**Who needs it and why**
- City property departments run libraries, clinics and town halls with long corridors and hard floors. They need the dust gone during opening hours, without wet floors.
- They want a self-driving, waterless floor cleaning robot that a caretaker can look after. Each delivery is measured against this page before it is accepted.

**What it must do**
- Sweep a path 550 mm wide, right up to the skirting board, and wipe off the fine dust film across that path in the same pass.
- Cover at least 1,200 m² an hour on open floor, before overlap.
- Run 8 hours on a charge, drawing 150 W on average.
- On a gritty floor (1 g/m²), need emptying no more than once an hour. Its dust container must bear 5 kg.
- Let the caretaker empty it and change its worn cleaning parts without tools.

**Where it works**
- Turn round in a 900 mm aisle.
- Park under a 650 mm counter.
- Climb ramps of 1 in 12, and cross 8 mm door sills from a standstill, on clean and dusty floors.
- Stop before a stair edge, forwards and in reverse.
- Weigh no more than 70 kg.
- When it is dead, one person must be able to tow it, pulling with up to 200 N.

**What it must fit**
- The buyers' charging docks: two contacts side by side, 44 mm between centres, 143 mm above the floor, 20 A.
- Emergency stop to IEC 60947-5-1; openings near moving parts to ISO 13857.

**Volume and making**
- 300 robots a year.
- We are a builder of sheet-metal machines. We have no hard tooling for body-sized covers, and each robot is put together by hand at one bench.

---

**What the floor and the building ask**

I plan on 58 kg, or 569 N.
- Ramp of 1 in 12: 569 × 0.083 = 47 N.
- Sill of 8 mm: a 75 mm front castor wheel carrying 195 N needs 195 × 0.785 = 153 N of push.
- Towing: 200 N on a bar 220 mm from its pivot is 44 N m.
- Area: 0.55 m × 0.8 m/s × 3,600 = 1,584 m²/h, so 0.8 m/s is enough.

**Sweeping to the wall and still turning**

1. *Two side brushes feed a shorter roller.* A 550 mm roller alone would lose to its own ends: gap, end plate and belt guard stand 29 + 3 + 26 = 58 mm beyond the bristles, and leave that strip unswept. Two 184 mm brushes, 366 mm apart, span 550 mm and reach 24 mm beyond the belt guard. A 386 mm roller follows them.

2. *The driven axle lies near the middle.* From its centre the far edge of a brush is √(183² + 270²) + 92 = 418 mm away, a circle of 836 mm. Driven wheels at the tail, where the rear castors stand, would make that radius 617 mm and fail the aisle. The sweep roller runs ahead of the axle and the microfibre roller behind it.

**Grip that does not depend on driving**

3. *Each wheel slides on two upright 12 mm rods.* A 100 mm trailing arm would be simpler, but half the sill's push, 77 N at an 82 mm lever, would shift 63 N of wheel load, and take it away in one direction. On rods the load stays at 170 N: 130 N from a 2.8 N/mm spring, the rest the wheel unit's own weight. Grip is 2 × 170 × 0.6 = 204 N. Long ball bushes take the moment of the wheel, which stands 45 mm outboard.

4. *Travel is 15 mm down and 4 mm up.* At the foot of the ramp the front castor is 294 mm up the slope, and the wheel must drop about 11 mm.

5. *Hub motors, 6.5 N m rated and 13 N m peak.* The sill asks 153 × 0.0825 / 2 = 6.3 N m of each. Their brakes close without power. A knob on each hub opens its brake for towing, and a switch there keeps the drive dead meanwhile.

**Grit by bristle, dust by air**

6. *The roller throws grit into a tray; air carries only dust and lint.* Lifting grit by suction takes about 20 m/s, which in a 40 mm hose is 25 l/s. The blower gives 23 l/s at full speed, and then the robot draws 325 W and lasts 1,280 / 325 = 3.9 hours at best. At half speed it draws 150 W. Dust ends in a fleece bag ahead of an H13 filter.

7. *The heads float, and springs carry most of their weight.* The sweep head's full 53 N on the roller would need 53 × 0.3 × 0.035 = 0.56 N m; the drive gives 0.38. A relief spring takes 40 N. With a full tray the roller presses with 26 N and needs 0.27 N m. Parallel links keep each head level, and a self-locking 250 N actuator raises it 30 mm.

**Room for eight hours**

8. *A 25.6 V, 50 Ah lithium iron phosphate pack.* 1,280 Wh / 8 h = 160 W, against 150 W planned: wheels 30, rollers 55, side brushes 12, blower 25, electronics 28. Its 12 kg sit at the front. The dust bin takes the rear, behind a door.

**A frame and skin without large tools**

9. *3 mm plates, steel but for the aluminium middle deck, on turned aluminium posts.* A welded tube frame would need a large jig and machining after welding; here laser-cut holes place most pieces. The left side of the base plate is cut away for both roller motors, so a folded rail bridges the bays and carries the left wheel's load to the posts.

10. *Vacuum-formed ABS covers, 3 mm thick.* They need one-sided tools, at least 1.5° of draft and routed edges. Their screws tighten on aluminium sleeves, so the plastic can expand.

**People, stairs and towing**

11. *Edge sensors look ahead.* Two see the floor 590 mm ahead of the front castor. A stop takes 80 mm in the first 0.1 s, and I allow 170 mm for braking. Two more look 120 mm behind the rear castors; reversing at 0.3 m/s needs about 50 mm.

12. *The stop button drops two relays in series.* The computer stays on.

13. *The handle folds into the deck.* Fixed upright, its bar would stand 726 mm high and miss the counter. Raised, its tail rests on a 10 mm pin through two sleeves: 44 / 0.029 = 1,520 N, or about 170 MPa of bending in 42CrMo4. A sprung catch holds it for pushing.

**Making**
- Plates, brackets, hoods: laser and brake, inside bend radius equal to thickness. Zinc on most screwed steel pieces, powder coat after welding.
- Posts, sleeves, spindles: turned bar. Wheel carriers: milled.
- Screen housing, belt guards, hose sockets, drip collar: small two-plate moulds, with draft.
- Dust bin: rotationally moulded HDPE, openings routed.
- Gaskets: foam, mostly die-cut.
- Bought: motors, actuators, blower, battery, castors, rollers, brushes, sensors, computer.

**Cables and hoses**
- Harnesses rise through grommets in the middle deck and are tied to plates and posts. Slack loops serve the wheels and heads.
- One 14-core cable serves each hub.
- A 40 mm hose joins the sweep head to the main duct; the mop's pipe joins through a branch.

**Assembly and service**
1. Base plate with lower posts, cameras and castor block.
2. Both heads, built on the bench, then their actuators.
3. Wheel units, springs, side rail.
4. Nose and tail plates with brush motors and castors.
5. Ducts, bin cradle with blower, battery.
6. Middle deck, boards, harnesses.
7. Lower covers, bin, waist and roof.
8. Top plate, upper cover, handle; then side brushes and tray.

Rollers come out on the right after two thumb screws. The tray pulls off its magnet.

**Check against the brief**
- Sweeping 550 mm, up to the skirting: met with new brushes, 366 + 184 = 550 mm. Wear narrows that, so the brushes must start wider; by how much is to be tested.
- Wiping the whole path: missed. The wiping roller is 300 mm wide. Lanes that close give 864 m²/h. A flat 550 mm microfibre pad on hook-and-loop tape, which needs no end bearings, must replace the roller. Its ends stand 41 mm outside the 468 mm wide covers, so they must bend; how long it wipes clean is to be tested.
- 1,200 m²/h: met for sweeping, 1,584.
- 8 hours at 150 W: not shown. The run takes 1,200 of a new pack's 1,280 Wh, and the 150 W are planned, not measured. Once ageing has cost the pack over 6%, it falls short. A larger pack or a lower draw is needed; tests must show how much.
- Emptying once an hour: met on paper, at a slower pace. At full speed an hour brings 1.58 kg of grit, and the tray's 0.9 litres, about 1.35 kg, are full after some 50 minutes. On gritty floors the caretaker therefore sets the robot to 0.61 m/s on the screen: still 1,208 m²/h, which bring 1.21 kg. The tray's sill stands 66 mm high. At 62 mm it would hold 0.8 litres, or 1.2 kg, with nothing to spare, and the side brushes leave the tray little room to grow forward. Its mouth is 10.5 mm high, so thicker litter stays out. How evenly the tray fills is to be tested.
- Container for 5 kg: met in its place, where the shelf under it sees about 9 MPa and its steel yields at 235. Lifting it out full by its handle alone is to be tested.
- Emptying and worn parts without tools: met for the tray, the bin and both rollers. Missed for the side brushes and the rubber lip, whose screws need a hex key. The brushes must snap onto their couplings, and the lip slide out sideways.
- 900 mm aisle: met, 836 mm, with 32 mm each side for steering error, less what the wider brushes take.
- 650 mm counter: met, 569 mm.
- Ramp: met. With the wheels dropped 11 mm, dusty grip at a friction of 0.4 is 111 N against 47. At the crest the wheels meet their upper stops and the rear castors lift briefly.
- 8 mm sill: met on a clean floor, 204 N against 153. Missed on a dusty one, where 136 N clears less than 7 mm. Wheel springs 20 N stronger would take 18 N off the front castor: 380 × 0.4 = 152 N against 177 × 0.785 = 139, only 9% to spare. But they leave the rear castors 569 − 380 − 177 = 12 N, and the lowered mop takes 16 N off them, so the tail would rise in cleaning. Weight must move to the rear as well; how much has to be worked out once the robot is weighed. The driven wheels need a friction of 0.48 there, and fail from rest against the edge. But they follow the castor by 294 mm, so a start in front of the sill gives them a run: at 0.5 m/s the robot carries 7 J, and lifting them takes 380 × 0.008 = 3 J. Stopped with them against the edge, it must back off first; to be tested. Whether the buyers take that as a start from a standstill is still to be asked.
- Stair edges: to be tested.
- 70 kg: met at 58 planned. A sum of the pieces gives nearer 61; to be weighed.
- Towing at 200 N: strength met, about 170 MPa in the stop pin, where tempered 42CrMo4 yields above 600. Tipping is close, 145 N m against about 159, and the bar is low for tall staff; to be tested. A detachable drawbar, pinned to the base plate at the tail 120 mm up, must replace the handle: 200 × 0.12 = 24 N m. The model that follows doesn't have the wiping pad, the wider side brushes and the lip that change without tools, the reserve for battery ageing, the cure for dusty sills or the drawbar yet, and is not released before it has them all.
- Dock: met, contacts 44 mm apart at 143 mm, rated 30 A.
- IEC 60947-5-1: the panel hole follows it; the bought button's certificate is still to be checked. The stop circuit is to be tested on every robot.
- ISO 13857: met at the blower; its 7.5 mm slots lie 24.5 mm from the impeller, where 20 is asked. The mop lift's gearbox moves right behind its window in the bin cradle, within reach once the bin is out, so a 2 mm steel cap, welded on, closes it. The skirt's notches are still to be assessed.
- 300 a year, by hand at one bench: no cover needs a large hard tool. The hours that each robot takes there aren't known yet; the first ones must be timed.
- Known nuisance: the side rail comes off before the left wheel spring can be changed.

design.py (build123d, millimetres) builds the pieces and their assembly, and ends with product, the parts list, where each made piece names the folder of its shop programs. Its other words: bodies: what moves as one, the first standing still; joins: how the copies of a body hold; joints: a tree, each at 0 in the pose drawn; stops: copies that meet at the end of a range; loops: pins that close a linkage; couples: gears, screws, belts and cables; rolls: how it runs on the floor; springs: their two ends; order: each copy with the way it comes from, and how far; show: about six seconds of the product at work; along: threaded on before the wire is fixed; carries: the load of its use; yearly: how many are made in a year; spec: the ratings, loads, sizes and flows of such a product; drives: what moves each axis; tools: tool points with their payload; harnesses: wires and cables with their ends, holds and runs, cut to length. Part 1 of 5:

FILE: design.py
"""Waterless commercial floor cleaning robot. It drives toward -y; its left side is +x."""

import math
from functools import cache

from build123d import *


X, Y, Z = Vector(1, 0, 0), Vector(0, 1, 0), Vector(0, 0, 1)
CUT = Mode.SUBTRACT
SIDES = (1, -1)  # left, right
PITCH = {3: 0.5, 4: 0.7, 5: 0.8, 6: 1}
CLEAR = {3: 3.4, 4: 4.5, 5: 5.5, 6: 6.6}
CLINCH_HOLE = {3: 4.2, 4: 5.4, 5: 6.4}  # for self-clinching nuts and standoffs
PLATE, SHEET = 3, 1.5  # chassis plate, thin sheet


def both(*points):
    """Each point on the left and on the right."""
    return [(s * x, *rest) for x, *rest in points for s in SIDES]


def grid(centre, dx, dy):
    """The four corners of a hole pattern."""
    return [(centre[0] + i * dx / 2, centre[1] + j * dy / 2) for i in SIDES for j in SIDES]


def ring(centre, d, count, start=0):
    """Points on a bolt circle."""
    turns = [math.radians(start + 360 * k / count) for k in range(count)]
    return [(centre[0] + d / 2 * math.cos(a), centre[1] + d / 2 * math.sin(a)) for a in turns]


def facing(at, way, x=None):
    """A place at a point, with its z axis along a direction."""
    return Plane(origin=at, z_dir=way, x_dir=x).location


# ---- Shells. A plan is: half width, front, rear, nose radius, shoulder radius, tail radius
WALL, DRAFT = 3, 1.5
LEAN = math.tan(math.radians(DRAFT))
TRIM = 15  # formed beyond the trimmed edge
SKIRT_Z, FLARE_Z, WAIST_Z, ROOF_Z, UPPER_Z, TOP_Z = 75, 120, 345, 385, 398, 518
HALF, FRONT, REAR = 234, -300, 330
SKIRT_PLAN = (HALF, FRONT, REAR, 350, 130, 75)
LOWER_PLAN = (HALF, FRONT, REAR, 285, 130, 75)
UPPER_PLAN = (216, -284, 285, 294, 114, 100)
TOP_PLAN = (212, -280, 212, 290, 110, 100)
EDGE_R, DECK_R, LIP_R = 4, 7, 5  # edges of the lower shells, the deck and the handlebar's channel
RIM, SEAM = 32, 1  # the lower shells' flange, and the gap between them
POD = [(100, -272), (179, -259), (234, -204), (222, -130), (100, -130)]
POD_R, POD_Z, POD_RISE, POD_RUN, POD_BLEND = 10, 186, 70, 30, 20
POD_FACE = ((POD[1][0] + POD[2][0]) / 2, (POD[1][1] + POD[2][1]) / 2)
POD_WINDOW, POD_WINDOW_Z, POD_OPENING, PANE = (60, 60, 9), 111, 25, 2
CAMERA, CAMERA_Y, CAMERA_Z = (78, 22, 25), -297, 107
REAR_CAMERA_Y, REAR_CAMERA_Z = 302, 100  # it finds the dock and watches the way in reverse
CAMERA_HOLES, CAMERA_WINDOW = both((14,)), (CAMERA[0] + 2, CAMERA[1] + 2, CAMERA[1])
SONAR_D, SONAR_PITCH, SONAR_Z, FLANK_SONAR, FLANK_TURN = 19, 23, 292, (214, -190, 240), 61
PLINTH_FOOT, PLINTH_TOP = (222, -178, 317, 70), (204, -165, 273, 88)  # half width, front, rear, radius
WELL = (165, -128, 235, 45)  # opening through waist and roof
ROOF_CHAMFER, NOTCH_W = 12, 76
LIDAR_Y, LIDAR_D, LIDAR_H = -226, 64, 52
CHANNEL_Z = 501
BAR_CHANNEL = (-148, -128, -44, -14)  # y of the front lip, the floor's two ends, the rear lip
STEM_CHANNEL_HALF, STEM_CHANNEL_END = 55, 174
HINGE_OPENING = (50, 76, 168, 5)
VENT, VENT_Y, VENT_ZS = (90, 8, 4), 110, range(240, 301, 15)  # exhaust slots
DOOR, DOOR_Z, DOOR_SWING = (280, 156, 10), 250, 168  # opening in the rear face
DOOR_HINGE_X, HINGE_HOLES, HINGE_AXIS, LOCK_Z = 95, (24, 26), 4, 305
CONTACTS, CONTACTS_WINDOW, CONTACTS_Z = (90, 26), (93, 29, 5), 143
SCREEN, SCREEN_DEPTH, SCREEN_WALL, SCREEN_TILT, SCREEN_FOOT = (250, 155, 10), 18, 2.5, 30, (0, -292, 435)
DISPLAY, DISPLAY_MODULE = (194, 122), (210, 136, 7)
SCREEN_BOSSES = grid((0, 0), 228, 132)
SCREEN_MOUNT, SCREEN_CABLE, SCREEN_CABLE_HOLE = grid((0, -25), 75, 75), (0, -25), 22  # VESA 75
STOP_AT, KEY_AT, KEYPAD_AT, KEY_PITCH, KEY_D = (-169, 52), (-176, 8), (136, 16), 28, 12
STOP_HOLE, STOP_NOTCH = 22.5, 3.2  # keyed panel hole to IEC 60947-5-1
KEY_HOLE, KEY_FLATS, LOCK_HOLE, LOCK_FLATS = 19, 17.2, 16.2, 14.2  # double-D holes of key switch and cam latch
KEYS = [(KEYPAD_AT[0] + k * KEY_PITCH, KEYPAD_AT[1]) for k in range(-2, 3)]

# ---- Frame (undersides of the plates)
LOW_Z, BASE_Z, DECK_Z, TOP_PLATE_Z = 76, 117, 339, 455
LOW_TOP, BASE_TOP, DECK_TOP, TOP_PLATE_TOP = (z + PLATE for z in (LOW_Z, BASE_Z, DECK_Z, TOP_PLATE_Z))
BASE_HALF, BASE_REAR, BASE_FRONT = 222, 318, -264
POST_D, POST_THREAD, TAP_LEAD = 20, 12, 4
NOSE_SPACERS, TAIL_SPACERS = both((95, -240), (95, -182)), both((100, 304), (192, 274))
LOWER_POSTS, UPPER_POSTS = both((160, -125), (175, 258)), both((145, -95), (145, 170))
PILLARS, TOP_PILLARS = both((182, 0), (182, 170)), both((172, -98), (25, 40))
PILLAR = (ROOF_Z - WALL - DECK_TOP, 16, POST_THREAD, 4)  # length, diameter, depth and size of its threads
DECK_POST_AT = (STOP_AT[0] + 33, STOP_AT[1] - 12)  # it takes a blow on the stop button
# The covers' screws tighten on flanged sleeves, metal to metal, and the plastic lies under the flange with room to grow
COVER_SLEEVE, COVER_FLANGE, COVER_HOLE = (7, 4.3), (14, 1), 8  # outside and bore; diameter and thickness
SIDE_TABS, REAR_TAB_X, TAB_W, TAB_SCREW_Z = (-108, -14, 249), 135, 16, 138
LINER_SCREWS = both((110, -247), (194, -180))  # reached through the lidar slot; the shells' flanges slide between deck and liner
GROMMETS = {"battery": (152, 62), "fan": (152, 120), "data": (72, -112), "wheels": (-4, 40), "left": (-50, -116), "right": (-98, -116), "brushes": (-152, -52), "rear": (-152, 10), "drain": (-152, 206)}
BASE_GROMMETS = {"left": (88, 44), "right": (-88, 44), "tail": (-100, 270)}
GROMMET_HOLE, GROMMET_BORE = 35, 28
TIES = {  # bridges for cable ties, by plate: place, and the way the bundle runs
    "Base plate-1": {"charge 1": (0, 236, Y), "charge 2": (52, 122, Y), "charge 3": (56, -8, Y), "mop motor": (106, 254, X), "camera 1": (-60, 190, Y), "camera 2": (-34, 122, Y), "camera 3": (-34, -20, Y),
                     "tray": (28, -78, Y)},
    "Nose plate-1": {"camera": (116, -204, X), "left cliff": (122, -224, X), "right cliff": (-122, -224, X)},
    "Tail plate-1": {"cliff": (0, 274, X)},
    "Middle deck-1": {"battery": (144, -8, Y), "sweep motor": (164, 5, Y), "mop motor": (164, 180, Y), "brush 1": (105, -66, X), "brush 2": (5, -48, X), "brush 3": (-105, -36, X),
                      "sweep lift": (-85, -64, X), "mop lift": (-136, 62, Y), "left front 1": (105, -146, X), "left front 2": (-4, -148, X), "rear 1": (-184, 204, Y), "rear 2": (-162, 70, Y),
                      "sonar 1": (134, -200, X), "sonar 2": (60, -242, X), "sonar 3": (-60, -242, X), "sonar 4": (-136, -176, Y), "lidar": (58, -182, Y), "speaker": (46, 52, X),
                      "tray": (4, -112, X)}}

# ---- Running gear
AXLE_Y, WHEEL_D, WHEEL_W, TRACK, AXLE_D = 76, 165, 45, 390, 16
AXLE_Z = WHEEL_D / 2
# Each wheel slides on two upright rods, so that neither driving nor braking changes its load: 170 N, or 2 x 102 N of grip at a friction of 0.6.
# The front castor carries 195 N with the heads raised, and takes 180 N to climb a sill of 10 mm from rest
CARRIER_X, CARRIER, CARRIER_Z, CARRIER_GAP = 150, (30, 112, 65), 44, 56
DROOP, BUMP, BUFFER_D, BUFFER_T = 15, 4, 26, 4  # the wheel drops as far as the foot of a 6 degree ramp asks
GUIDE_Y, GUIDE_D, GUIDE_THREAD, BALL_BUSH = 42, 12, 17, (21, 57)
BUSH_GROOVE, BUSH_ROOM, BUSH_Z = (22, 1.1), BALL_BUSH[1] + 0.1, CARRIER_Z + CARRIER[2] / 2  # each bush lies between two circlips, DIN 472, 21 mm
GUIDES, GUIDE_Z, BRACKET_FOOT = ring((0, 0), 2 * GUIDE_Y, 2, 90), CARRIER_Z - DROOP - BUFFER_T, 74
AXLE_FLAT, AXLE_CLAMP, AXLE_SCREWS = 7, (25, 52, 10), ring((0, 0), 38, 2, 90)
SPRING_D, SPRING_WIRE, SPRING_FITTED, SPRING_FREE, SPRING_COILS, SEAT_T = 25, 2.5, 55, 101, 12, 3  # 2.8 N/mm and 130 N, which leaves all castors loaded
SPRING_Z = AXLE_Z + AXLE_FLAT + AXLE_CLAMP[2] + SEAT_T
BRIDGE_Z, PEG_HOLE = SPRING_Z + SPRING_FITTED + SEAT_T, 6.5
SIDE_RAIL_X, SIDE_RAIL_Z, SIDE_RAIL_H, SIDE_RAIL_R = 163, 166, 25, 8  # outer face; underside and depth of the web over the motors and the spring, and its corners
SIDE_RAIL_FOOT, SIDE_RAIL_SCREWS = (25, 20), [(147, AXLE_Y + y) for y in (-176, -90, 90, 176)]
CASTORS, CASTOR_W, CASTOR_HOLES = [(0, -240), *both((145, 298))], 40, (54, 30)
FRONT_CASTOR, REAR_CASTOR = (75, 22, 102), (50, 17, LOW_Z)  # wheel diameter, trail, height
CASTOR_SIZES = [FRONT_CASTOR, REAR_CASTOR, REAR_CASTOR]
CASTOR_BLOCK, BLOCK_SCREWS, CASTOR_BAY = (70, 90, BASE_Z - FRONT_CASTOR[2]), both((12, -242), (25, -184)), 92
BLOCK_Y = BASE_FRONT + CASTOR_BLOCK[1] / 2
BLOCK_THREADS = {d: [(x, y - BLOCK_Y) for x, y in points] for d, points in ((5, grid(CASTORS[0], *CASTOR_HOLES)), (6, BLOCK_SCREWS))}
BRUSH_X, BRUSH_Y, BRUSH_D, BRUSH_HUB_D, BRUSH_H = 183, -194, 184, 84, 30
COUPLING_D, COUPLING_FLANGE, COUPLING_H, COUPLING_PCD = 18, 32, 27, 25
# The coupling slides on its spindle, and a cross pin drives it. Spring and weight press the brush down with 4 N, and with 2.6 N when it is worn by 7 mm
BRUSH_DROP, BRUSH_RISE, BRUSH_PIN_Z, BRUSH_SCREW_Z, BRUSH_SPINDLE_TOP = 7, 3, 14, 37, 44  # heights over the hub
BRUSH_SPRING, BRUSH_SPRING_FREE, BRUSH_SPRING_COILS, BRUSH_POCKET = (10, 0.6, 10), 20, 6, 5  # diameter, wire, fitted length
BRUSH_MOTOR_PCD = 28
CLIFFS, SENSOR_PITCH, SENSOR_WINDOW, LEAD_WINDOW = both((74, -240)), 30, (18, 10, 5), (20, 20, 3)  # these two look straight down
SENSOR_TAB, SENSOR_ON_TAB = (42, 19), 9  # a leaning tab's width and length, and its sensor's place under it
# Two cliff sensors look out through the waist at the floor 590 mm ahead of the castor; a stop from 0.8 m/s takes 250 mm on a dusty floor, with 0.1 s to react.
# Their lenses lie level with the roof, and those astern level with the skirt's edge, so that each cone of 18 degrees passes the robot's skin
AHEAD_AT, AHEAD_LEAN, AHEAD_TOE, AHEAD_SCREWS, AHEAD_WINDOW, AHEAD_WINDOW_Y = (68, -231), 56, 13, both((12, 13)), (28, 33, 5), -15.5
ASTERN_AT, ASTERN_LEAN = (66, 288), 60  # two more look 120 mm behind the rear castors; the robot reverses at 0.3 m/s and stops in 50 mm
RANGE_SETBACK = 17  # from a pod's face to its sensor's tab

# ---- Cleaning heads (origin on the floor under the roller)
SWEEP_Y, MOP_Y, SWEEP_HALF, MOP_HALF = -56, 207, 222, 179
HEADS = [("sweep", SWEEP_Y, SWEEP_HALF), ("mop", MOP_Y, MOP_HALF)]
LINKAGES = [(SWEEP_Y, -1), (MOP_Y, 1)]  # the links lie behind the sweep head, and ahead of the mop
ROLLER_D, ROLLER_GAP = 70, 29  # from the roller's end to the end plate
ROLLER_Z = ROLLER_D / 2
HOOD_HALF, HOOD_LOW, HOOD_TOP = 40, 14, 78
HOOD_FRONT, HOOD_BEVEL = 106, 25  # the sweep roller carries the dirt up the rear wall, and the bevel turns it forward into the tray
TRAY_REAR, TRAY_KNEE, TRAY_FRONT, TRAY_SILL, TRAY_TOP, TRAY_SLOPE = -44, -57, -104, 66, 73, math.tan(math.radians(30))  # it slopes up over the side brushes
TRAY_MAGNET, TRAY_SCREW, TRAY_KNOB = (25, 7), (-62, 35), (-54, 23)  # with the head raised, 25 mm stay free between knob and skirt
TRAY_SENSOR, TRAY_SENSOR_BAY = (-20, -60), (34, 26, 6)  # it looks down on the deepest part of the tray, and rises into the base plate
TRAY_ENDS = (SHEET - SWEEP_HALF, SWEEP_HALF - TRAY_MAGNET[1] - SHEET)
BELT_PITCH, BELT_W, ROLLER_TEETH, MOTOR_TEETH, BELT_CENTRES = 3, 9, 40, 20, 66.8  # HTD 3M, 225 long
MOTOR_Z = ROLLER_Z + BELT_CENTRES
MOTOR_HOLES = grid((0, 0), 31, 31)  # NEMA 17
SWEEP_MOTOR_L, MOP_MOTOR_L = 100, 125
PULLEY_AT, PULLEY_HUB, PULLEY_FLANGE, PULLEY_FACE = 4, 7.5, 1.2, 10.3
BEARING_BORE, BEARING_D, BEARING_W = 12, 28, 8  # 6001
HOUSING_D, HOUSING_L, HOUSING_PCD = 44, 26, 36
DOG_D, DOG_AT, SPINDLE_IN, DOG_NOSE = 16, 38, 50, (8, 6)
GUARD, GUARD_DEPTH, GUARD_WALL, GUARD_SEAT, GUARD_Z, GUARD_SCREWS = (54, 116, 16), 26, 2, 2.4, 67, (-2, 14)
THUMB_SCREWS = both((31, 69))
# Notches in the skirt: side, y, width, top. Over the raised belt guard 25 mm stay free for a finger; tray and rollers come out on the right; a hand reaches the brake releases
NOTCHES, NOTCH_R, SHIELD_TOP = [(1, SWEEP_Y, 66, 180), (-1, SWEEP_Y - 17, 130, 86), (-1, MOP_Y, 96, 86), *both((1, AXLE_Y, 70, 112))], 10, 186
LINK_Y, LINK_ZS, LINK_RUN, LIFT, SINK = -58, (40, 72), 58, 30, 5  # at work a head is let down by SINK, and follows dips and wear so far
LINK_L, LINK_TILT = math.hypot(LINK_RUN, LIFT / 2), math.degrees(math.atan2(LIFT / 2, LINK_RUN))
LINK_SINK = math.degrees(math.asin((LIFT / 2 + SINK) / LINK_L)) - LINK_TILT
HANGER_Y, CHEEK_IN, LINK_HALF, LINK_DROP = LINK_Y - LINK_RUN, 57, 55.5, 16
HANGER_HOLES = grid((0, 0), 70, 14)
LIFT_PIN_Z, CLEVIS_IN, CLEVIS_HOLES, FLOAT = 304, 30, [(0, -7), (0, 7)], 15
LIFTS = [(0, y + way * LINK_Y) for y, way in LINKAGES]
# A spring round each actuator's tube carries most of the floating head, at 0.3 N/mm: 40 of the sweep head's 53 N, and 28 of the mop's 48 N.
# So the sweep roller presses with 13 N (26 N with a full tray: 0.27 N m at a friction of 0.3), and the mop with 20 N
RELIEF_D, RELIEF_WIRE, RELIEF_COILS, RELIEF_HOLE, SWEEP_RELIEF_FREE, MOP_RELIEF_FREE = 34, 2, 16, 25, 265, 222
LIP_SCREWS, LIP_Z, LIP_T = (-195, -65, 65, 195), 23, 1  # the lip folds back as the roller wears, and leaves it the head's weight
COMB_SCREWS, COMB_SCREW_Y, COMB_KNEE, COMB_BLADE, COMB_LEAN, COMB_DIP = (-130, -45, 45, 130), -20, 65, 17, 45, 3
NOZZLE_LIP, NOZZLE_SCREW_Z = (22.5, 4), 26  # height, thickness
NOZZLE_SCREWS = [(x, NOZZLE_SCREW_Z) for x in COMB_SCREWS]

# ---- Air path
# The blower draws 10 litres a second at half speed and 23 at full. The sweep hood's throat leaves the mop a quarter of that,
# which runs along the comb from both ends at 10 or 22 m/s. Air carries dust and lint; grit stays in the tray
DUCT_X, SPIGOT_Y, RISER_Y, SPIGOT_D, PIPE_D, SPIGOT_L = -85, SWEEP_Y - 24, 92, 35, 22, 55
PIPE_Z, PIPE_R, RISER_PLAY, SEAL_T, SEAL_RIM, SWEEP_THROAT = 53, 40, 6, 6, 12, 25
RISERS = [(SPIGOT_Y, SPIGOT_D), (RISER_Y, PIPE_D)]
DUCT_WALL, DUCT_FOOT, DUCT_FOOT_TURN, DUCT_FOOT_T, RISER_TOP = 2, 78, 35, 3, 170
HOSE_D, HOSE_R, HOSE_WALL, HOSE_START, HOSE_END, NECK_L = 40, 60, 3, 184, 50, 24
BULKHEAD_Y, CRADLE_T, CRADLE_Z, CRADLE_LEG_Y, INLET_Z = 168, 2, 185, 300, 282
BRANCH_D, BRANCH_R, BRANCH_RUN, BRANCH_PORT, BRANCH_PORT_Y = 28, 56, 40, (22, 30, 11), RISER_Y + 21  # the mop's air joins the main run at 45 degrees
DUCT_Y = HOSE_END - NECK_L
DUCT = (HOSE_D, SHEET, BULKHEAD_Y + CRADLE_T + 2 - DUCT_Y)
CRADLE_TOP_SCREWS, CRADLE_FOOT_SCREWS, CONTACT_HOLES = both((100, 183)), both((54, 310)), both((30,))
BLOWER_AT, BLOWER_D, BLOWER_L, BLOWER_PCD, MOUNT = (80, 253), 108, 82, 132, 15
BIN, BIN_Y, BIN_MOUTH = (270, 130, 135), 176, (246, 106, 14)
BIN_POCKET, BIN_POCKET_DEPTH, BIN_HANDLE_Z, BIN_HANDLE_SCREWS = (134, 70, 12), 16, 250, both((51, 0))
BAG, BAG_X = (157, 94, 121), -42.5
FILTER_D, FILTER_L, FILTER_FLANGE, PLEATS = 76, 100, 3.2, 60  # 0.14 m2
LID_SEAL_T, GASKET_T, FILTER_GASKET_T, FOAM_T, DOOR_PAD_T = 8, 9, 4, 22, 25

# ---- Electrics
BATTERY, BATTERY_Y, MAT_T, MAT_FITTED, STRAP_W, STRAP_FOOT = (240, 126, 185), -195, 6, 4.5, 50, 137
CONTROL_AT, CONTROL_BOARD = (-68, -42), (120, 100)
POWER_AT, POWER_BOARD = (66, 130), (120, 140)
BOARD_T, BOARD_R, BOARD_Z, BOARD_MARGIN = 1.6, 3, DECK_Z + 10, 5
COMPUTER_AT, COMPUTER = (76, -5), (116, 96, 44)
DRIVER_AT, DRIVER = (-75, 95), (97, 150, 31)
SPEAKER_AT, AERIAL_AT, AERIAL, BIN_SENSOR_AT = (92, 120), (80, -92), (70, 18, 7), (-106, 246)
STATIC_Y, STATIC_SCREW_Z, STATIC_T = 322, 58, 2
# Sockets of the bought units, in each unit's own frame: plug, opening, middle of the mouth, the way out
COMPUTER_SOCKETS = {name: (plug, size, (x, way.Y * COMPUTER[1] / 2, 30), way) for name, plug, size, x, way in [
    ("screen", "USB-C", (9, 4), -44, -Y), ("lidar", "RJ45", (12, 10), -14, -Y), ("camera", "USB-A", (13, 6), 6, -Y), ("lidar supply", "JST XH 2", (8, 6), -29, -Y),
    ("rear camera", "USB-A", (13, 6), 25, -Y), ("aerial", "SMA", (7, 7), 44, -Y), ("supply", "JST VH 2", (9, 9), -6, Y)]}
COMPUTER_SOCKETS["bus"] = ("JST PH 3", (9, 5), (-COMPUTER[0] / 2, -34, 30), -X)
COMPUTER_SOCKETS["speaker"] = ("JST PH 2", (7, 5), (-COMPUTER[0] / 2, 6, 30), -X)
DRIVER_SOCKETS = {name: (plug, size, (x, y, DRIVER[2]), Z) for name, plug, size, x, y in [
    ("left", "Mini-Fit 2x6", (27, 10), 35, 25), ("right", "Mini-Fit 2x6", (27, 10), -35, -20), ("supply", "XT60", (16, 9), 35, 60), ("bus", "JST PH 3", (9, 5), 35, -62)]}
BATTERY_SOCKETS = {name: (plug, size, (x, BATTERY[1] / 2, z), Y) for name, plug, size, x, z in [
    ("main", "XT90", (22, 11), 100, 130), ("charge", "XT90", (22, 11), 56, 26), ("bus", "JST PH 3", (9, 5), -46, 150)]}
CAMERA_SOCKETS = {"usb": ("USB-C", (9, 4), (CAMERA[0] / 2, 0, 7), X)}
SONAR_SOCKETS = {"signal": ("JST PH 3", (9, 5), (23, 0, -13), X)}
DISPLAY_SOCKETS = {"usb": ("USB-C", (9, 4), (*SCREEN_CABLE, -DISPLAY_MODULE[2] - 4), -Z)}

# ---- Handle
HANDLE_Y, HANDLE_Z, HANDLE_SWING, BAR_Y = 128, 519, 110, -92
BAR_D, BAR_L, GRIP_D, CLAMP_BORE = 22, 430, 28, 22.2
STEM, STEM_WALL, TENON = (75, 20, 4), 3, 22
BLOCK_W, KNUCKLE_H, KNUCKLE_NOSE, KNUCKLE_TAIL, CLAMP_H, CLAMP_NOSE = 80, 25, 18, 33, 30, 17
TENON_SECTION, TENON_SCREWS = (*(v - 2 * STEM_WALL - 0.4 for v in STEM[:2]), 3), both((22, TENON / 2))
HINGE_IN, HINGE_FEET, HINGE_FLOOR = 82.8, grid((0, 0), 50, 60), TOP_PLATE_TOP + PLATE - HANDLE_Z


def raised(along, across):
    """A point of the knuckle's tail, as y and z from the pivot, when the handle stands up."""
    return tuple(Vector(along, across).rotate(Axis.Z, -HANDLE_SWING))[:2]


STOP_SLEEVE, STOP_REACH = (18, 3.9, 37), 29  # diameter, wall, length; its place along the tail
HANDLE_STOP = raised(STOP_REACH, -(KNUCKLE_H + STOP_SLEEVE[0]) / 2)
CATCH_T, CATCH_SWING, CATCH_HEEL, CATCH_POCKET, CATCH_SPRING_Z = 8, 11.3, -46, (6, 5), -48
CATCH_SPRING, CATCH_SPRING_FREE, CATCH_SPRING_COILS = (5.5, 0.6, 18), 24, 10  # diameter, wire, fitted length
CATCH_TAB = CATCH_HEEL + CATCH_POCKET[1] - CATCH_SPRING[2]
COLLAR, COLLAR_H, COLLAR_WALL, COLLAR_TAPER = (56, 58, 198, 8), 38, 3, 0.5
DRAIN_AT, DRAIN_D, DRAIN_L, DRAIN_OUT = (-42, 186), 8, 18, (-208, 264)

# ---- Places on the slanted faces (z points out of the robot)
ON_SCREEN = Pos(SCREEN_FOOT) * Rot(90 - SCREEN_TILT, 0, 0) * Pos(0, SCREEN[1] / 2, 0)
ON_REAR = Pos(0, REAR, SKIRT_Z) * Rot(0, 0, 180) * Rot(90 - DRAFT, 0, 0) * Pos(0, -SKIRT_Z, 0)
ON_FLANKS = [Pos(s * HALF, 0, SKIRT_Z) * Rot(0, 0, s * 90) * Rot(90 - DRAFT, 0, 0) * Pos(0, -SKIRT_Z, 0) for s in SIDES]
AT_PODS = [Pos(s * POD_FACE[0], POD_FACE[1], 0) * Rot(0, 0, s * 45) for s in SIDES]
ON_PODS = [at * Pos(0, 0, SKIRT_Z) * Rot(90 - DRAFT, 0, 0) * Pos(0, POD_WINDOW_Z - SKIRT_Z, 0) for at in AT_PODS]
ON_POD_TABS = [at * Pos(0, RANGE_SETBACK, POD_WINDOW_Z) * Rot(90, 0, 0) for at in AT_PODS]
ON_SONARS = [Pos(0, FRONT + (SONAR_Z - SKIRT_Z) * LEAN, SONAR_Z) * Rot(90 - DRAFT, 0, 0) * Rot(0, 0, 90),
             *[Pos(x, y, z) * Rot(0, 0, math.copysign(FLANK_TURN, x)) * Rot(90, 0, 180 * (x > 0)) for x, y, z in both(FLANK_SONAR)]]
AT_AHEAD = [Pos(s * AHEAD_AT[0], AHEAD_AT[1], ROOF_Z + WALL) * Rot(0, 0, s * AHEAD_TOE) for s in SIDES]
AT_ASTERN = [Pos(x, y, LOW_Z) * Rot(0, 0, 180) for x, y in both(ASTERN_AT)]
ON_HINGES = [ON_REAR * Pos(s * DOOR_HINGE_X, DOOR_Z - DOOR[1] / 2, 0) for s in SIDES]


# ======== Features that many pieces share


def block(x0, x1, y0, y1, z0, z1, mode=Mode.ADD):
    with Locations(((x0 + x1) / 2, (y0 + y1) / 2, (z0 + z1) / 2)):
        Box(abs(x1 - x0), abs(y1 - y0), abs(z1 - z0), mode=mode)


def rod(d, start, end, at=((0, 0),), on=Plane.XY, mode=Mode.ADD):
    """Cylinders at points of a plane, from start to end along its normal."""
    plane = on if isinstance(on, Plane) else Plane(on)
    with Locations(*[plane.location * Pos(u, v, (start + end) / 2) for u, v in at]):
        Cylinder(d / 2, abs(end - start), mode=mode)


def bore(d, start, end, at=((0, 0),), on=Plane.XY):
    rod(d, start, end, at, on, CUT)


def tapped(d, depth, drilled, at=((0, 0),), on=Plane.XY):
    """Blind threads that go down from a plane."""
    bore(d, -depth, 0, at, on)
    bore(d - PITCH[d], -drilled, 0, at, on)


def rounded(w, h, r, at=(0, 0), on=Plane.XY, z=0):
    """A sketch of a rectangle with round corners; a slot if r is half its height."""
    with BuildSketch((on if isinstance(on, Plane) else Plane(on)).offset(z)) as shape:
        with Locations(at):
            if 2 * r < min(w, h):
                RectangleRounded(w, h, r)
            else:
                SlotOverall(max(w, h), min(w, h), rotation=0 if w > h else 90)
    return shape.sketch


def disc(d, at=(0, 0), on=Plane.XY):
    with BuildSketch(on) as shape:
        with Locations(at):
            Circle(d / 2)
    return shape.sketch


def double_d(d, flats, at=(0, 0), z=0):
    """A sketch of a circle with two flats."""
    with BuildSketch(Plane.XY.offset(z)) as shape:
        with Locations(at):
            Circle(d / 2)
            Rectangle(flats, 2 * d, mode=Mode.INTERSECT)
        fillet(shape.vertices(), 3.2)
    return shape.sketch


def pad(size, start, end, at=(0, 0), on=Plane.XY, mode=Mode.ADD):
    extrude(rounded(*size, at, on, start), end - start, mode=mode)


def tapered(size, start, end, draft, at=(0, 0), mode=Mode.ADD):
    """A rounded block that narrows from start to end."""
    (w, h, r), less = size, abs(end - start) * math.tan(math.radians(draft))
    loft([rounded(w, h, r, at, z=start), rounded(w - 2 * less, h - 2 * less, r - less, at, z=end)], ruled=True, mode=mode)


def cone(d0, d1, z0, z1, at, mode=Mode.ADD):
    with Locations(*[(x, y, (z0 + z1) / 2) for x, y in at]):
        Cone(d0 / 2, d1 / 2, z1 - z0, mode=mode)


def outline(points, r=0, on=Plane.XY, inset=0):
    """A sketch of a polygon with round corners."""
    area = sum(a[0] * b[1] - b[0] * a[1] for a, b in zip(points, [*points[1:], points[0]]))
    with BuildSketch(on) as shape:
        Polygon(*(points if area > 0 else points[::-1]), align=None)
        if inset:
            offset(amount=-inset, kind=Kind.INTERSECTION)
        if r:
            fillet(shape.vertices(), r)
    return shape.sketch


def mirrored(points):
    """A whole outline from its left half."""
    return [*points, *[(-x, y) for x, y in points[::-1]]]


def turned(*profile, mode=Mode.ADD):
    """Revolves (diameter, z) points about the z axis."""
    revolve(outline([(d / 2, z) for d, z in profile], on=Plane.XZ), Axis.Z, mode=mode)


def folded(path, t, start, end, on):
    """A bent strip: the sheet lies to the left of the path, and each bend has an inside radius of t."""
    points = [Vector(p) for p in path]
    ways = [(b - a).normalized() for a, b in zip(points, points[1:])]
    lefts = [Z.cross(w) for w in (ways[0], *ways, ways[-1])]
    others = [p + (a + b) * (t / (1 + a.dot(b))) for p, a, b in zip(points, lefts, lefts[1:])]
    with BuildSketch(on.offset(start)) as section:
        Polygon(*points, *others[::-1], align=None)
        for k in range(1, len(points) - 1):
            radii = (2 * t, t) if ways[k - 1].cross(ways[k]).Z > 0 else (t, 2 * t)
            for corner, r in zip((points[k], others[k]), radii):
                fillet(section.vertices().sort_by_distance(corner)[0], r)
    extrude(section.sketch, end - start)


def channel(inside, height, t, start, end, on):
    """A U whose web lies on the plane's x axis."""
    w = inside / 2 + t
    folded([(-w, height), (-w, 0), (w, 0), (w, height)], t, start, end, on)


def hat(inside, height, foot, t, width, on):
    """A strap over a room of that width and height, with two feet."""
    w = inside / 2
    folded([(-foot, 0), (-w, 0), (-w, height), (w, height), (w, 0), (foot, 0)], t, -width / 2, width / 2, on)


def on_tab(lean):
    """The place of a sensor under its leaning tab; it looks along z."""
    return Rot(180 - lean, 0, 0) * Pos(0, SENSOR_ON_TAB, 0)


def sensor_tab(lean, foot, at=Pos()):
    """A tab that rises toward -y, with two tapped holes for a sensor."""
    w, long = SENSOR_TAB
    folded([ring((0, 0), 2 * long, 1, 180 - lean)[0], (0, 0), (foot, 0)], PLATE, -w / 2, w / 2, Plane(at * Plane.YZ.location))
    bore(3, -PLATE, 0, both((SENSOR_PITCH / 2, 0)), at * on_tab(lean))


def plan(z, sizes, inset=0):
    """A sketch of the body's outline: a round nose, two shoulders, straight flanks and a square tail."""
    half, front, rear, nose, shoulder, tail = (v - inset * (1 if v > 0 else -1) for v in sizes)
    turn = math.asin((half - shoulder) / (nose - shoulder))
    blend = (nose * math.sin(turn), front + nose * (1 - math.cos(turn)))
    flank = front + nose - (nose - shoulder) * math.cos(turn)
    with BuildSketch(Plane.XY.offset(z)) as shape:
        with BuildLine():
            RadiusArc((-blend[0], blend[1]), blend, -nose)
            for s in SIDES:
                RadiusArc((s * blend[0], blend[1]), (s * half, flank), -s * shoulder)
                Line((s * half, flank), (s * half, rear - tail))
                RadiusArc((s * half, rear - tail), (s * (half - tail), rear), -s * tail)
            Line((half - tail, rear), (tail - half, rear))
        make_face()
    return shape.sketch


def bay(z, sizes, inset=0):
    """A sketch of a rounded rectangle from half width, front, rear and radius."""
    half, front, rear, r = sizes
    return rounded(2 * (half - inset), rear - front - 2 * inset, r - inset, (0, (front + rear) / 2), z=z)


def leaned(z):
    """How far the lower shell's draft has come in at that height."""
    return (z - SKIRT_Z) * LEAN


# ======== Skin: each body is the outside, or with a wall the room inside


@cache
def lower_body(wall=0):
    low = SKIRT_Z - TRIM
    with BuildPart() as body:
        loft([plan(z, sizes, wall + leaned(z)) for z, sizes in ((low, SKIRT_PLAN), (FLARE_Z, LOWER_PLAN), (WAIST_Z - wall, LOWER_PLAN))], ruled=True)
        fillet(body.edges().group_by(Axis.Z)[-1], EDGE_R - wall)
        for s in SIDES:  # pods over the side brushes
            knee = POD_Z - 0.22 * wall
            rows = ((low, 0, leaned(low)), (knee, 0, leaned(knee)), (knee + POD_RISE, POD_RUN, leaned(knee)))
            loft([outline([(s * (x - run), y + run) for x, y in POD], POD_R - wall - lean, Plane.XY.offset(z), wall + lean) for z, run, lean in rows], ruled=True)
            fillet([e for e in body.edges(Select.NEW) if e.center().Z > low + 1], POD_BLEND + wall)
    return body.part


@cache
def lower_tub():
    with BuildPart() as tub:
        add(lower_body())
        add(lower_body(WALL), mode=CUT)
        split(bisect_by=Plane.XY.offset(SKIRT_Z))
        extrude(plan(DECK_Z, LOWER_PLAN, leaned(WAIST_Z) + RIM), 10, mode=CUT)
        for s, y, width, top in NOTCHES:
            pad((width, 2 * (top - SKIRT_Z), NOTCH_R), s * (HALF - 12), s * (HALF + 2), (y, SKIRT_Z), Plane.YZ, CUT)
        for s, flank in zip(SIDES, ON_FLANKS):
            bore(COVER_HOLE, -5, 1, [(s * y, TAB_SCREW_Z) for y in SIDE_TABS], flank)
        bore(COVER_HOLE, DECK_Z, WAIST_Z, LINER_SCREWS)
    return tub.part


def make_front_shell():
    with BuildPart() as shell:
        add(lower_tub())
        split(bisect_by=Plane.XZ.offset(SEAM / 2 - SWEEP_Y))
        pad(CAMERA_WINDOW, -FRONT - 12, -FRONT + 1, (0, CAMERA_Z), Plane.XZ, CUT)
        for tab in ON_POD_TABS:
            bore(POD_OPENING, 0, RANGE_SETBACK, on=tab)
        for sonar in ON_SONARS:
            bore(SONAR_D, -9, 3, both((SONAR_PITCH / 2, 0)), sonar)
    return shell.part


def make_rear_shell():
    with BuildPart() as shell:
        add(lower_tub())
        split(bisect_by=Plane.XZ.offset(-SEAM / 2 - SWEEP_Y), keep=Keep.BOTTOM)
        for size, z in ((DOOR, DOOR_Z), (CONTACTS_WINDOW, CONTACTS_Z), (CAMERA_WINDOW, REAR_CAMERA_Z)):
            pad(size, -REAR, 0, (0, z), Plane.XZ, CUT)
        bore(COVER_HOLE, -5, 1, both((REAR_TAB_X, TAB_SCREW_Z)), ON_REAR)
        for hinge in ON_HINGES:
            bore(CLEAR[4], -5, 1, both((HINGE_HOLES[0] / 2, -HINGE_HOLES[1] / 2)), hinge)
        for z in VENT_ZS:
            pad(VENT, -HALF, HALF, (VENT_Y, z), Plane.YZ, CUT)
    return shell.part


@cache
def plinth_body(wall=0):
    """The raised rear part of the waist; its slopes run on below the floor."""
    height = ROOF_Z - WAIST_Z - WALL
    rates = [(b - a) / height for a, b in zip(PLINTH_FOOT, PLINTH_TOP)]
    thick = [wall * math.hypot(1, rates[k]) * way for k, way in ((0, -1), (1, 1), (2, -1))] + [-wall / 2]
    with BuildPart() as body:
        loft([bay(z, [a + rate * (z - WAIST_Z - WALL) + t for a, rate, t in zip(PLINTH_FOOT, rates, thick)]) for z in (WAIST_Z + 2 - wall, ROOF_Z - wall)], ruled=True)
        fillet(body.edges().group_by(Axis.Z)[-1], 8 - wall)
    return body.part


def make_waist_liner():
    with BuildPart() as liner:
        extrude(plan(WAIST_Z, LOWER_PLAN, leaned(WAIST_Z) + 1), WALL)
        add(plinth_body())
        add(plinth_body(WALL), mode=CUT)
        extrude(bay(ROOF_Z - 5, WELL), 6, mode=CUT)
        bore(LIDAR_D + 2, WAIST_Z, ROOF_Z, [(0, LIDAR_Y)])
        bore(COVER_HOLE, WAIST_Z, ROOF_Z, PILLARS + LINER_SCREWS)
    return liner.part


@cache
def roof_body(wall=0):
    slope = ROOF_CHAMFER / (UPPER_Z - ROOF_Z)
    with BuildPart() as body:
        loft([plan(z, UPPER_PLAN, (UPPER_Z - z) * slope + wall * math.hypot(1, slope)) for z in (ROOF_Z + wall, UPPER_Z + TRIM)], ruled=True)
    return body.part


def make_slot_roof():
    with BuildPart() as roof:
        add(roof_body())
        add(roof_body(WALL), mode=CUT)
        split(bisect_by=Plane.XY.offset(UPPER_Z - SEAM), keep=Keep.BOTTOM)
        extrude(bay(ROOF_Z, WELL), WALL, mode=CUT)
        pad((NOTCH_W, 3 * NOTCH_W, NOTCH_W), ROOF_Z, UPPER_Z, (0, LIDAR_Y - NOTCH_W), mode=CUT)
        bore(COVER_HOLE, ROOF_Z, UPPER_Z, PILLARS)
        for at in AT_AHEAD:
            pad(AHEAD_WINDOW, -WALL, 2 * WALL, (0, AHEAD_WINDOW_Y), at, CUT)
            bore(CLEAR[3], -WALL, 0, AHEAD_SCREWS, at)
    return roof.part


def recess_section(wall=0):
    """Across the flat seat of the screen, in the screen's x and z."""
    seat, half = -SCREEN_DEPTH - PLATE - wall, SCREEN[0] / 2 + 4 + wall
    return mirrored([(half, seat), (half + 6, seat + 90)])


@cache
def upper_body(wall=0):
    rake = (UPPER_PLAN[2] - TOP_PLAN[2]) / (TOP_Z - UPPER_Z)

    def row(z):
        sizes = [a + (b - a) * (z - UPPER_Z) / (TOP_Z - UPPER_Z) for a, b in zip(UPPER_PLAN, TOP_PLAN)]
        sizes[2] -= wall * (math.hypot(1, rake) - 1)
        return plan(z, sizes, wall)

    lip, front, rear, back = BAR_CHANNEL
    high = 2 * TOP_Z - CHANNEL_Z
    with BuildPart() as groove:  # for the stem
        loft([bay(z, (STEM_CHANNEL_HALF + out, BAR_Y, STEM_CHANNEL_END + out, 8 + out), -wall) for z, out in ((CHANNEL_Z - wall, 0), (high, 2))], ruled=True)
        fillet(groove.edges().group_by(Axis.Z)[0], 4 + wall)
    with BuildPart() as body:
        loft([row(UPPER_Z - TRIM), row(TOP_Z - wall)], ruled=True)
        fillet(body.edges().group_by(Axis.Z)[-1], DECK_R - wall)
        extrude(outline([(2 * lip - front, high), (front, CHANNEL_Z), (rear, CHANNEL_Z), (2 * back - rear, high)], 4 + wall, Plane.YZ, -wall), HALF, both=True, mode=CUT)
        fillet(body.edges(Select.NEW), LIP_R - wall)
        add(groove.part, mode=CUT)
        extrude(outline(recess_section(wall), 4 + wall, Plane(ON_SCREEN * Rot(90, 0, 0))), SCREEN[1], both=True, mode=CUT)
    return body.part


def control_holes(start, end):
    bore(STOP_HOLE, start, end, [STOP_AT])
    bore(STOP_NOTCH, start, end, ring(STOP_AT, STOP_HOLE, 1, 90))
    extrude(double_d(KEY_HOLE, KEY_FLATS, KEY_AT, start), end - start, mode=CUT)
    bore(KEY_D + 0.5, start, end, KEYS)


def make_upper_shell():
    with BuildPart() as shell:
        add(upper_body())
        add(upper_body(WALL), mode=CUT)
        split(bisect_by=Plane.XY.offset(UPPER_Z))
        extrude(bay(CHANNEL_Z - 4, HINGE_OPENING), 5, mode=CUT)
        control_holes(TOP_Z - 4, TOP_Z)
        bore(COVER_HOLE, CHANNEL_Z - 4, CHANNEL_Z, TOP_PILLARS)
        bore(CLEAR[4], -SCREEN_DEPTH - 7, -SCREEN_DEPTH, SCREEN_MOUNT, ON_SCREEN)
        bore(SCREEN_CABLE_HOLE, -SCREEN_DEPTH - 7, -SCREEN_DEPTH, [SCREEN_CABLE], ON_SCREEN)
    return shell.part


def make_front_deck_panel():
    seat = Plane(ON_SCREEN * Pos(0, 0, -SCREEN_DEPTH - PLATE))
    edge = seat.origin.Y + (TOP_Z + PANE - seat.origin.Z) * math.tan(math.radians(SCREEN_TILT))
    with BuildPart() as panel:
        extrude(plan(0, TOP_PLAN, DECK_R - PANE), PANE)
        split(bisect_by=Plane.XZ.offset(5 - BAR_CHANNEL[0]))
        extrude(bay(0, (SCREEN[0] / 2 + 7, FRONT, round(edge + 1), 3)), PANE, mode=CUT)
    return panel.part


def make_rear_deck_panel():
    with BuildPart() as panel:
        extrude(plan(0, TOP_PLAN, DECK_R - PANE), PANE)
        split(bisect_by=Plane.XZ.offset(-4 - BAR_CHANNEL[3]), keep=Keep.BOTTOM)
        block(-STEM[0] / 2 - 5, STEM[0] / 2 + 5, BAR_Y, HANDLE_Y, 0, PANE, CUT)
        extrude(bay(0, HINGE_OPENING), PANE, mode=CUT)
        control_holes(0, PANE)
    return panel.part


def make_pod_window():
    with BuildPart() as window:
        pad(POD_WINDOW, 0, PANE)
    return window.part


def make_service_door():
    with BuildPart() as door:
        pad((DOOR[0] - 2, DOOR[1] - 2, DOOR[2] - 1), -WALL, 0, (0, DOOR_Z))
        bore(CLEAR[4], -WALL, 0, both(*[(DOOR_HINGE_X + s * HINGE_HOLES[0] / 2, DOOR_Z + (HINGE_HOLES[1] - DOOR[1]) / 2) for s in SIDES]))
        extrude(double_d(LOCK_HOLE, LOCK_FLATS, (0, LOCK_Z)), -WALL, mode=CUT)
    return door.part


def make_door_pad():  # two of them press the bin onto its gaskets with about 50 N
    with BuildPart() as foam:
        pad((56, 25, 4), 0, DOOR_PAD_T)
    return foam.part


def screen_body():
    with BuildPart() as body:
        tapered(SCREEN, -SCREEN_DEPTH, 0, DRAFT)
        fillet(body.edges().group_by(Axis.Z)[-1], 3)
        tapered((*DISPLAY, 3), 0, -SCREEN_WALL, 20, mode=CUT)
    return body.part


def make_screen_housing():
    w, h, r = SCREEN
    with BuildPart() as housing:
        add(screen_body())
        tapered((w - 2 * SCREEN_WALL, h - 2 * SCREEN_WALL, r - SCREEN_WALL), -SCREEN_DEPTH, -SCREEN_WALL, DRAFT, mode=CUT)
        cone(5.6, 6, -SCREEN_DEPTH, -SCREEN_WALL, SCREEN_BOSSES)
        floors = housing.faces().filter_by(Plane.XY).group_by(Axis.Z)[-2].sort_by(SortBy.AREA)
        fillet([e for floor in floors for e in floor.edges() if abs(e.center().X) > DISPLAY[0] / 2 or abs(e.center().Y) > DISPLAY[1] / 2], 0.8)
        cone(2.4, 2.1, -SCREEN_DEPTH, -SCREEN_WALL, SCREEN_BOSSES, CUT)
    return housing.part


def make_screen_back():
    with BuildPart() as back:
        pad(SCREEN, 0, PLATE)
        bore(CLEAR[3], 0, PLATE, SCREEN_BOSSES)
        bore(CLINCH_HOLE[4], 0, PLATE, SCREEN_MOUNT)
        bore(SCREEN_CABLE_HOLE + 14, 0, PLATE, [SCREEN_CABLE])  # the cable meets only the shell's plastic
    return back.part


# ======== Frame


def hanger_screws():
    return [(x, y + way * HANGER_Y + v) for y, way in LINKAGES for x, v in HANGER_HOLES]


GUIDE_SCREWS, BRACKET_SCREWS = ([(s * CARRIER_X, AXLE_Y + k * reach) for s in SIDES for k in SIDES] for reach in (GUIDE_Y, BRACKET_FOOT))
CASTOR_NUTS = [p for at in CASTORS[1:] for p in grid(at, *CASTOR_HOLES)]
STRAP_SCREWS = grid((0, BATTERY_Y), 2 * STRAP_FOOT, STRAP_W / 2)
DUCT_SCREWS = [p for y, _ in RISERS for p in ring((DUCT_X, y), DUCT_FOOT, 2, DUCT_FOOT_TURN)]
LIDAR_SCREWS = ring((0, LIDAR_Y), 50, 3, -90)
UNIT_SCREWS = [p for at, size in ((COMPUTER_AT, COMPUTER), (DRIVER_AT, DRIVER)) for p in grid(at, size[0] - 30, size[1] - 30)]
BOARD_SCREWS = [p for at, size in ((CONTROL_AT, CONTROL_BOARD), (POWER_AT, POWER_BOARD)) for p in grid(at, *(v - 2 * BOARD_MARGIN for v in size))]
CLEVIS_SCREWS = [(x, y + way * LINK_Y + v) for y, way in LINKAGES for x, v in CLEVIS_HOLES]
SPEAKER_LUGS = ring((0, 0), 56, 2, 90)
SPEAKER_SCREWS = [(SPEAKER_AT[0] + x, SPEAKER_AT[1] + y) for x, y in SPEAKER_LUGS]


def tie_bridges(plate, z):
    for x, y, way in TIES[plate].values():
        for s in SIDES:
            pad((9, 3.5, 2), 0, PLATE, (0, s * 4.5), Plane((x, y, z), way, Z), CUT)

def make_base_plate():
    wheel = [(BASE_HALF, AXLE_Y - 81), (168, AXLE_Y - 81), (168, AXLE_Y + 84), (BASE_HALF, AXLE_Y + 84)]
    nose = [(125, BASE_FRONT), (150, -240), (150, -160), (BASE_HALF, -140)]
    tail = [(BASE_HALF, 270), (174, BASE_REAR)]
    sweep = [(BASE_HALF, SWEEP_Y - 31), (102, SWEEP_Y - 31), (102, SWEEP_Y + 31), (BASE_HALF, SWEEP_Y + 31)]
    mop = [(168, MOP_Y - 31), (36, MOP_Y - 31), (36, MOP_Y + 33), (BASE_HALF, MOP_Y + 33)]
    left, right = nose + sweep + wheel[:2] + mop + tail, nose + wheel + tail
    top, camera = TAB_SCREW_Z + 9, CAMERA_Y + CAMERA[2]
    with BuildPart() as plate:
        extrude(outline(left + [(-x, y) for x, y in right[::-1]], on=Plane.XY.offset(BASE_Z)), PLATE)
        ends = [Vector(*p, BASE_Z) for p in sweep[1:3] + mop[1:3]]  # of the bays for the roller motors
        fillet([e for e in plate.edges().filter_by(Axis.Z) if abs(e.center().X) < BASE_HALF - 1 and min(map(e.distance_to, ends)) > 1], 5)
        fillet([plate.edges().filter_by(Axis.Z).sort_by_distance(p)[0] for p in ends], 28)
        tabs = [(Plane((0, y, 0), s * X, -s * Y), HALF) for s in SIDES for y in SIDE_TABS] + [(Plane.YZ.offset(s * REAR_TAB_X), REAR) for s in SIDES]
        for plane, reach in tabs:  # the shells are screwed to these
            folded([(reach - 20, BASE_Z), (reach - WALL - leaned(BASE_Z), BASE_Z), (reach - WALL - leaned(top), top)], PLATE, -TAB_W / 2, TAB_W / 2, plane)
        for s, flank in zip(SIDES, ON_FLANKS):
            bore(CLINCH_HOLE[4], -7, 0, [(s * y, TAB_SCREW_Z) for y in SIDE_TABS], flank)
        bore(CLINCH_HOLE[4], -7, 0, both((REAR_TAB_X, TAB_SCREW_Z)), ON_REAR)
        pad((SENSOR_TAB[0] + 8, 60, 2), BASE_Z, BASE_TOP, (0, REAR_CAMERA_Y + 20), mode=CUT)
        folded([(REAR_CAMERA_Y, REAR_CAMERA_Z - 8), (REAR_CAMERA_Y, BASE_TOP), (REAR_CAMERA_Y - 12, BASE_TOP)], PLATE, -SENSOR_TAB[0] / 2, SENSOR_TAB[0] / 2, Plane.YZ)  # for the rear camera
        bore(CLEAR[3], -REAR_CAMERA_Y, PLATE - REAR_CAMERA_Y, [(x, REAR_CAMERA_Z) for x, in CAMERA_HOLES], Plane.XZ)
        folded([(camera + 12, BASE_TOP), (camera, BASE_TOP), (camera, CAMERA_Z - 10)], PLATE, -SENSOR_TAB[0] / 2, SENSOR_TAB[0] / 2, Plane.YZ)  # and for the front one
        bore(CLEAR[3], -BASE_FRONT, -FRONT, [(x, CAMERA_Z) for x, in CAMERA_HOLES], Plane.XZ)
        bore(CLEAR[6], BASE_Z, BASE_TOP, NOSE_SPACERS + TAIL_SPACERS + LOWER_POSTS + GUIDE_SCREWS + BLOCK_SCREWS)
        bore(CLEAR[5], BASE_Z, BASE_TOP, BRACKET_SCREWS + hanger_screws())
        bore(CLINCH_HOLE[5], BASE_Z, BASE_TOP, STRAP_SCREWS + SIDE_RAIL_SCREWS)
        bore(CLINCH_HOLE[4], BASE_Z, BASE_TOP, DUCT_SCREWS + CRADLE_FOOT_SCREWS)
        bore(SPRING_D + 5, BASE_Z, BASE_TOP, both((CARRIER_X, AXLE_Y)))
        bore(RELIEF_HOLE, BASE_Z, BASE_TOP, LIFTS)
        pad(TRAY_SENSOR_BAY, BASE_Z, BASE_TOP, (TRAY_SENSOR[0], SWEEP_Y + TRAY_SENSOR[1]), mode=CUT)
        for y, d in RISERS:
            bore(d + RISER_PLAY, BASE_Z, BASE_TOP, [(DUCT_X, y)])
        bore(GROMMET_HOLE, BASE_Z, BASE_TOP, BASE_GROMMETS.values())
        bore(DRAIN_D + 5, BASE_Z, BASE_TOP, [DRAIN_OUT])
        bore(30, BASE_Z, BASE_TOP, [SPEAKER_AT])  # the speaker sounds toward the floor
        bore(CLEAR[3], BASE_Z, BASE_TOP, SPEAKER_SCREWS)
        tie_bridges("Base plate-1", BASE_Z)
    return plate.part


def make_side_rail():
    """It spans both motor bays of the base plate, and takes the left wheel's load to the posts."""
    (reach, w), feet, top = SIDE_RAIL_FOOT, [y for _, y in SIDE_RAIL_SCREWS], SIDE_RAIL_Z + SIDE_RAIL_H
    with BuildPart() as rail:
        folded([(SIDE_RAIL_X - reach, BASE_TOP), (SIDE_RAIL_X, BASE_TOP), (SIDE_RAIL_X, top)], PLATE, -feet[-1] - w / 2, w / 2 - feet[0], Plane.XZ)
        fillet(rail.edges().filter_by(Axis.X).group_by(Axis.Z)[-1], SIDE_RAIL_R)
        for a, b in zip(feet, feet[1:]):
            pad((b - a - w, 2 * (SIDE_RAIL_Z - BASE_TOP), SIDE_RAIL_R), 0, SIDE_RAIL_X, ((a + b) / 2, BASE_TOP), Plane.YZ, CUT)
        bore(CLEAR[5], BASE_TOP, BASE_TOP + PLATE, SIDE_RAIL_SCREWS)
    return rail.part


def brush_motor_screws():
    return [p for at in both((BRUSH_X, BRUSH_Y)) for p in ring(at, BRUSH_MOTOR_PCD, 4, 0)]


def make_nose_plate():
    corner = [tuple((AT_PODS[0] * Pos(u, RANGE_SETBACK + 7)).position)[:2] for u in (-32, 30)]
    with BuildPart() as plate:
        extrude(outline(mirrored([(110, BASE_FRONT), *corner, (corner[1][0], -168)]), 4, Plane.XY.offset(LOW_Z)), PLATE)
        pad((CASTOR_BAY, 2 * CASTOR_BAY, CASTOR_BAY), LOW_Z, LOW_TOP, (0, CASTORS[0][1] - CASTOR_BAY / 2), mode=CUT)
        for at in AT_PODS:  # tabs for the two range sensors
            folded([(RANGE_SETBACK, POD_WINDOW_Z + 8), (RANGE_SETBACK, LOW_Z), (RANGE_SETBACK + 12, LOW_Z)], PLATE, -SENSOR_TAB[0] / 2, SENSOR_TAB[0] / 2, Plane(at * Plane.YZ.location))
        for tab in ON_POD_TABS:
            bore(3, -PLATE, 0, both((SENSOR_PITCH / 2, 0)), tab)
        bore(CLEAR[6], LOW_Z, LOW_TOP, NOSE_SPACERS)
        for at in CLIFFS:
            bore(3, LOW_Z, LOW_TOP, ring(at, SENSOR_PITCH, 2, 90))
            pad(LEAD_WINDOW, LOW_Z, LOW_TOP, at, mode=CUT)
        bore(22.2, LOW_Z, LOW_TOP, both((BRUSH_X, BRUSH_Y)))  # the gear motors' pilots
        bore(3.2, LOW_Z, LOW_TOP, brush_motor_screws())
        tie_bridges("Nose plate-1", LOW_Z)
    return plate.part


def make_tail_plate():
    inner, outer = (ASTERN_AT[0] - s * (SENSOR_TAB[0] / 2 + 4) for s in SIDES)
    notch = [(outer, STATIC_Y), (outer, ASTERN_AT[1] - 7), (inner, ASTERN_AT[1] - 7), (inner, STATIC_Y - 10)]
    with BuildPart() as plate:
        extrude(outline(mirrored([(202, 258), (202, 300), (180, STATIC_Y), *notch]), 2, Plane.XY.offset(LOW_Z)), PLATE)
        folded([(STATIC_Y, STATIC_SCREW_Z - 8), (STATIC_Y, LOW_TOP), (STATIC_Y - 14, LOW_TOP)], PLATE, -TAB_W / 2, TAB_W / 2, Plane.YZ)
        bore(CLINCH_HOLE[4], -STATIC_Y, PLATE - STATIC_Y, [(0, STATIC_SCREW_Z)], Plane.XZ)
        for at in AT_ASTERN:
            sensor_tab(ASTERN_LEAN, 9, at)
        bore(CLEAR[6], LOW_Z, LOW_TOP, TAIL_SPACERS)
        bore(CLINCH_HOLE[5], LOW_Z, LOW_TOP, CASTOR_NUTS)
        tie_bridges("Tail plate-1", LOW_Z)
    return plate.part


def make_sensor_bracket():
    with BuildPart() as bracket:
        sensor_tab(AHEAD_LEAN, 22)
        bore(3, 0, PLATE, AHEAD_SCREWS)
    return bracket.part


def make_static_strap():
    """Conductive rubber that trails on the floor."""
    length = STATIC_SCREW_Z + 14
    with BuildPart() as strap:
        pad((TAB_W, length, 3), 0, STATIC_T, (0, length / 2))
        pad((4, 12, 2), 0, STATIC_T, (0, STATIC_SCREW_Z + 4), mode=CUT)  # it is set lower as it wears
    return strap.part
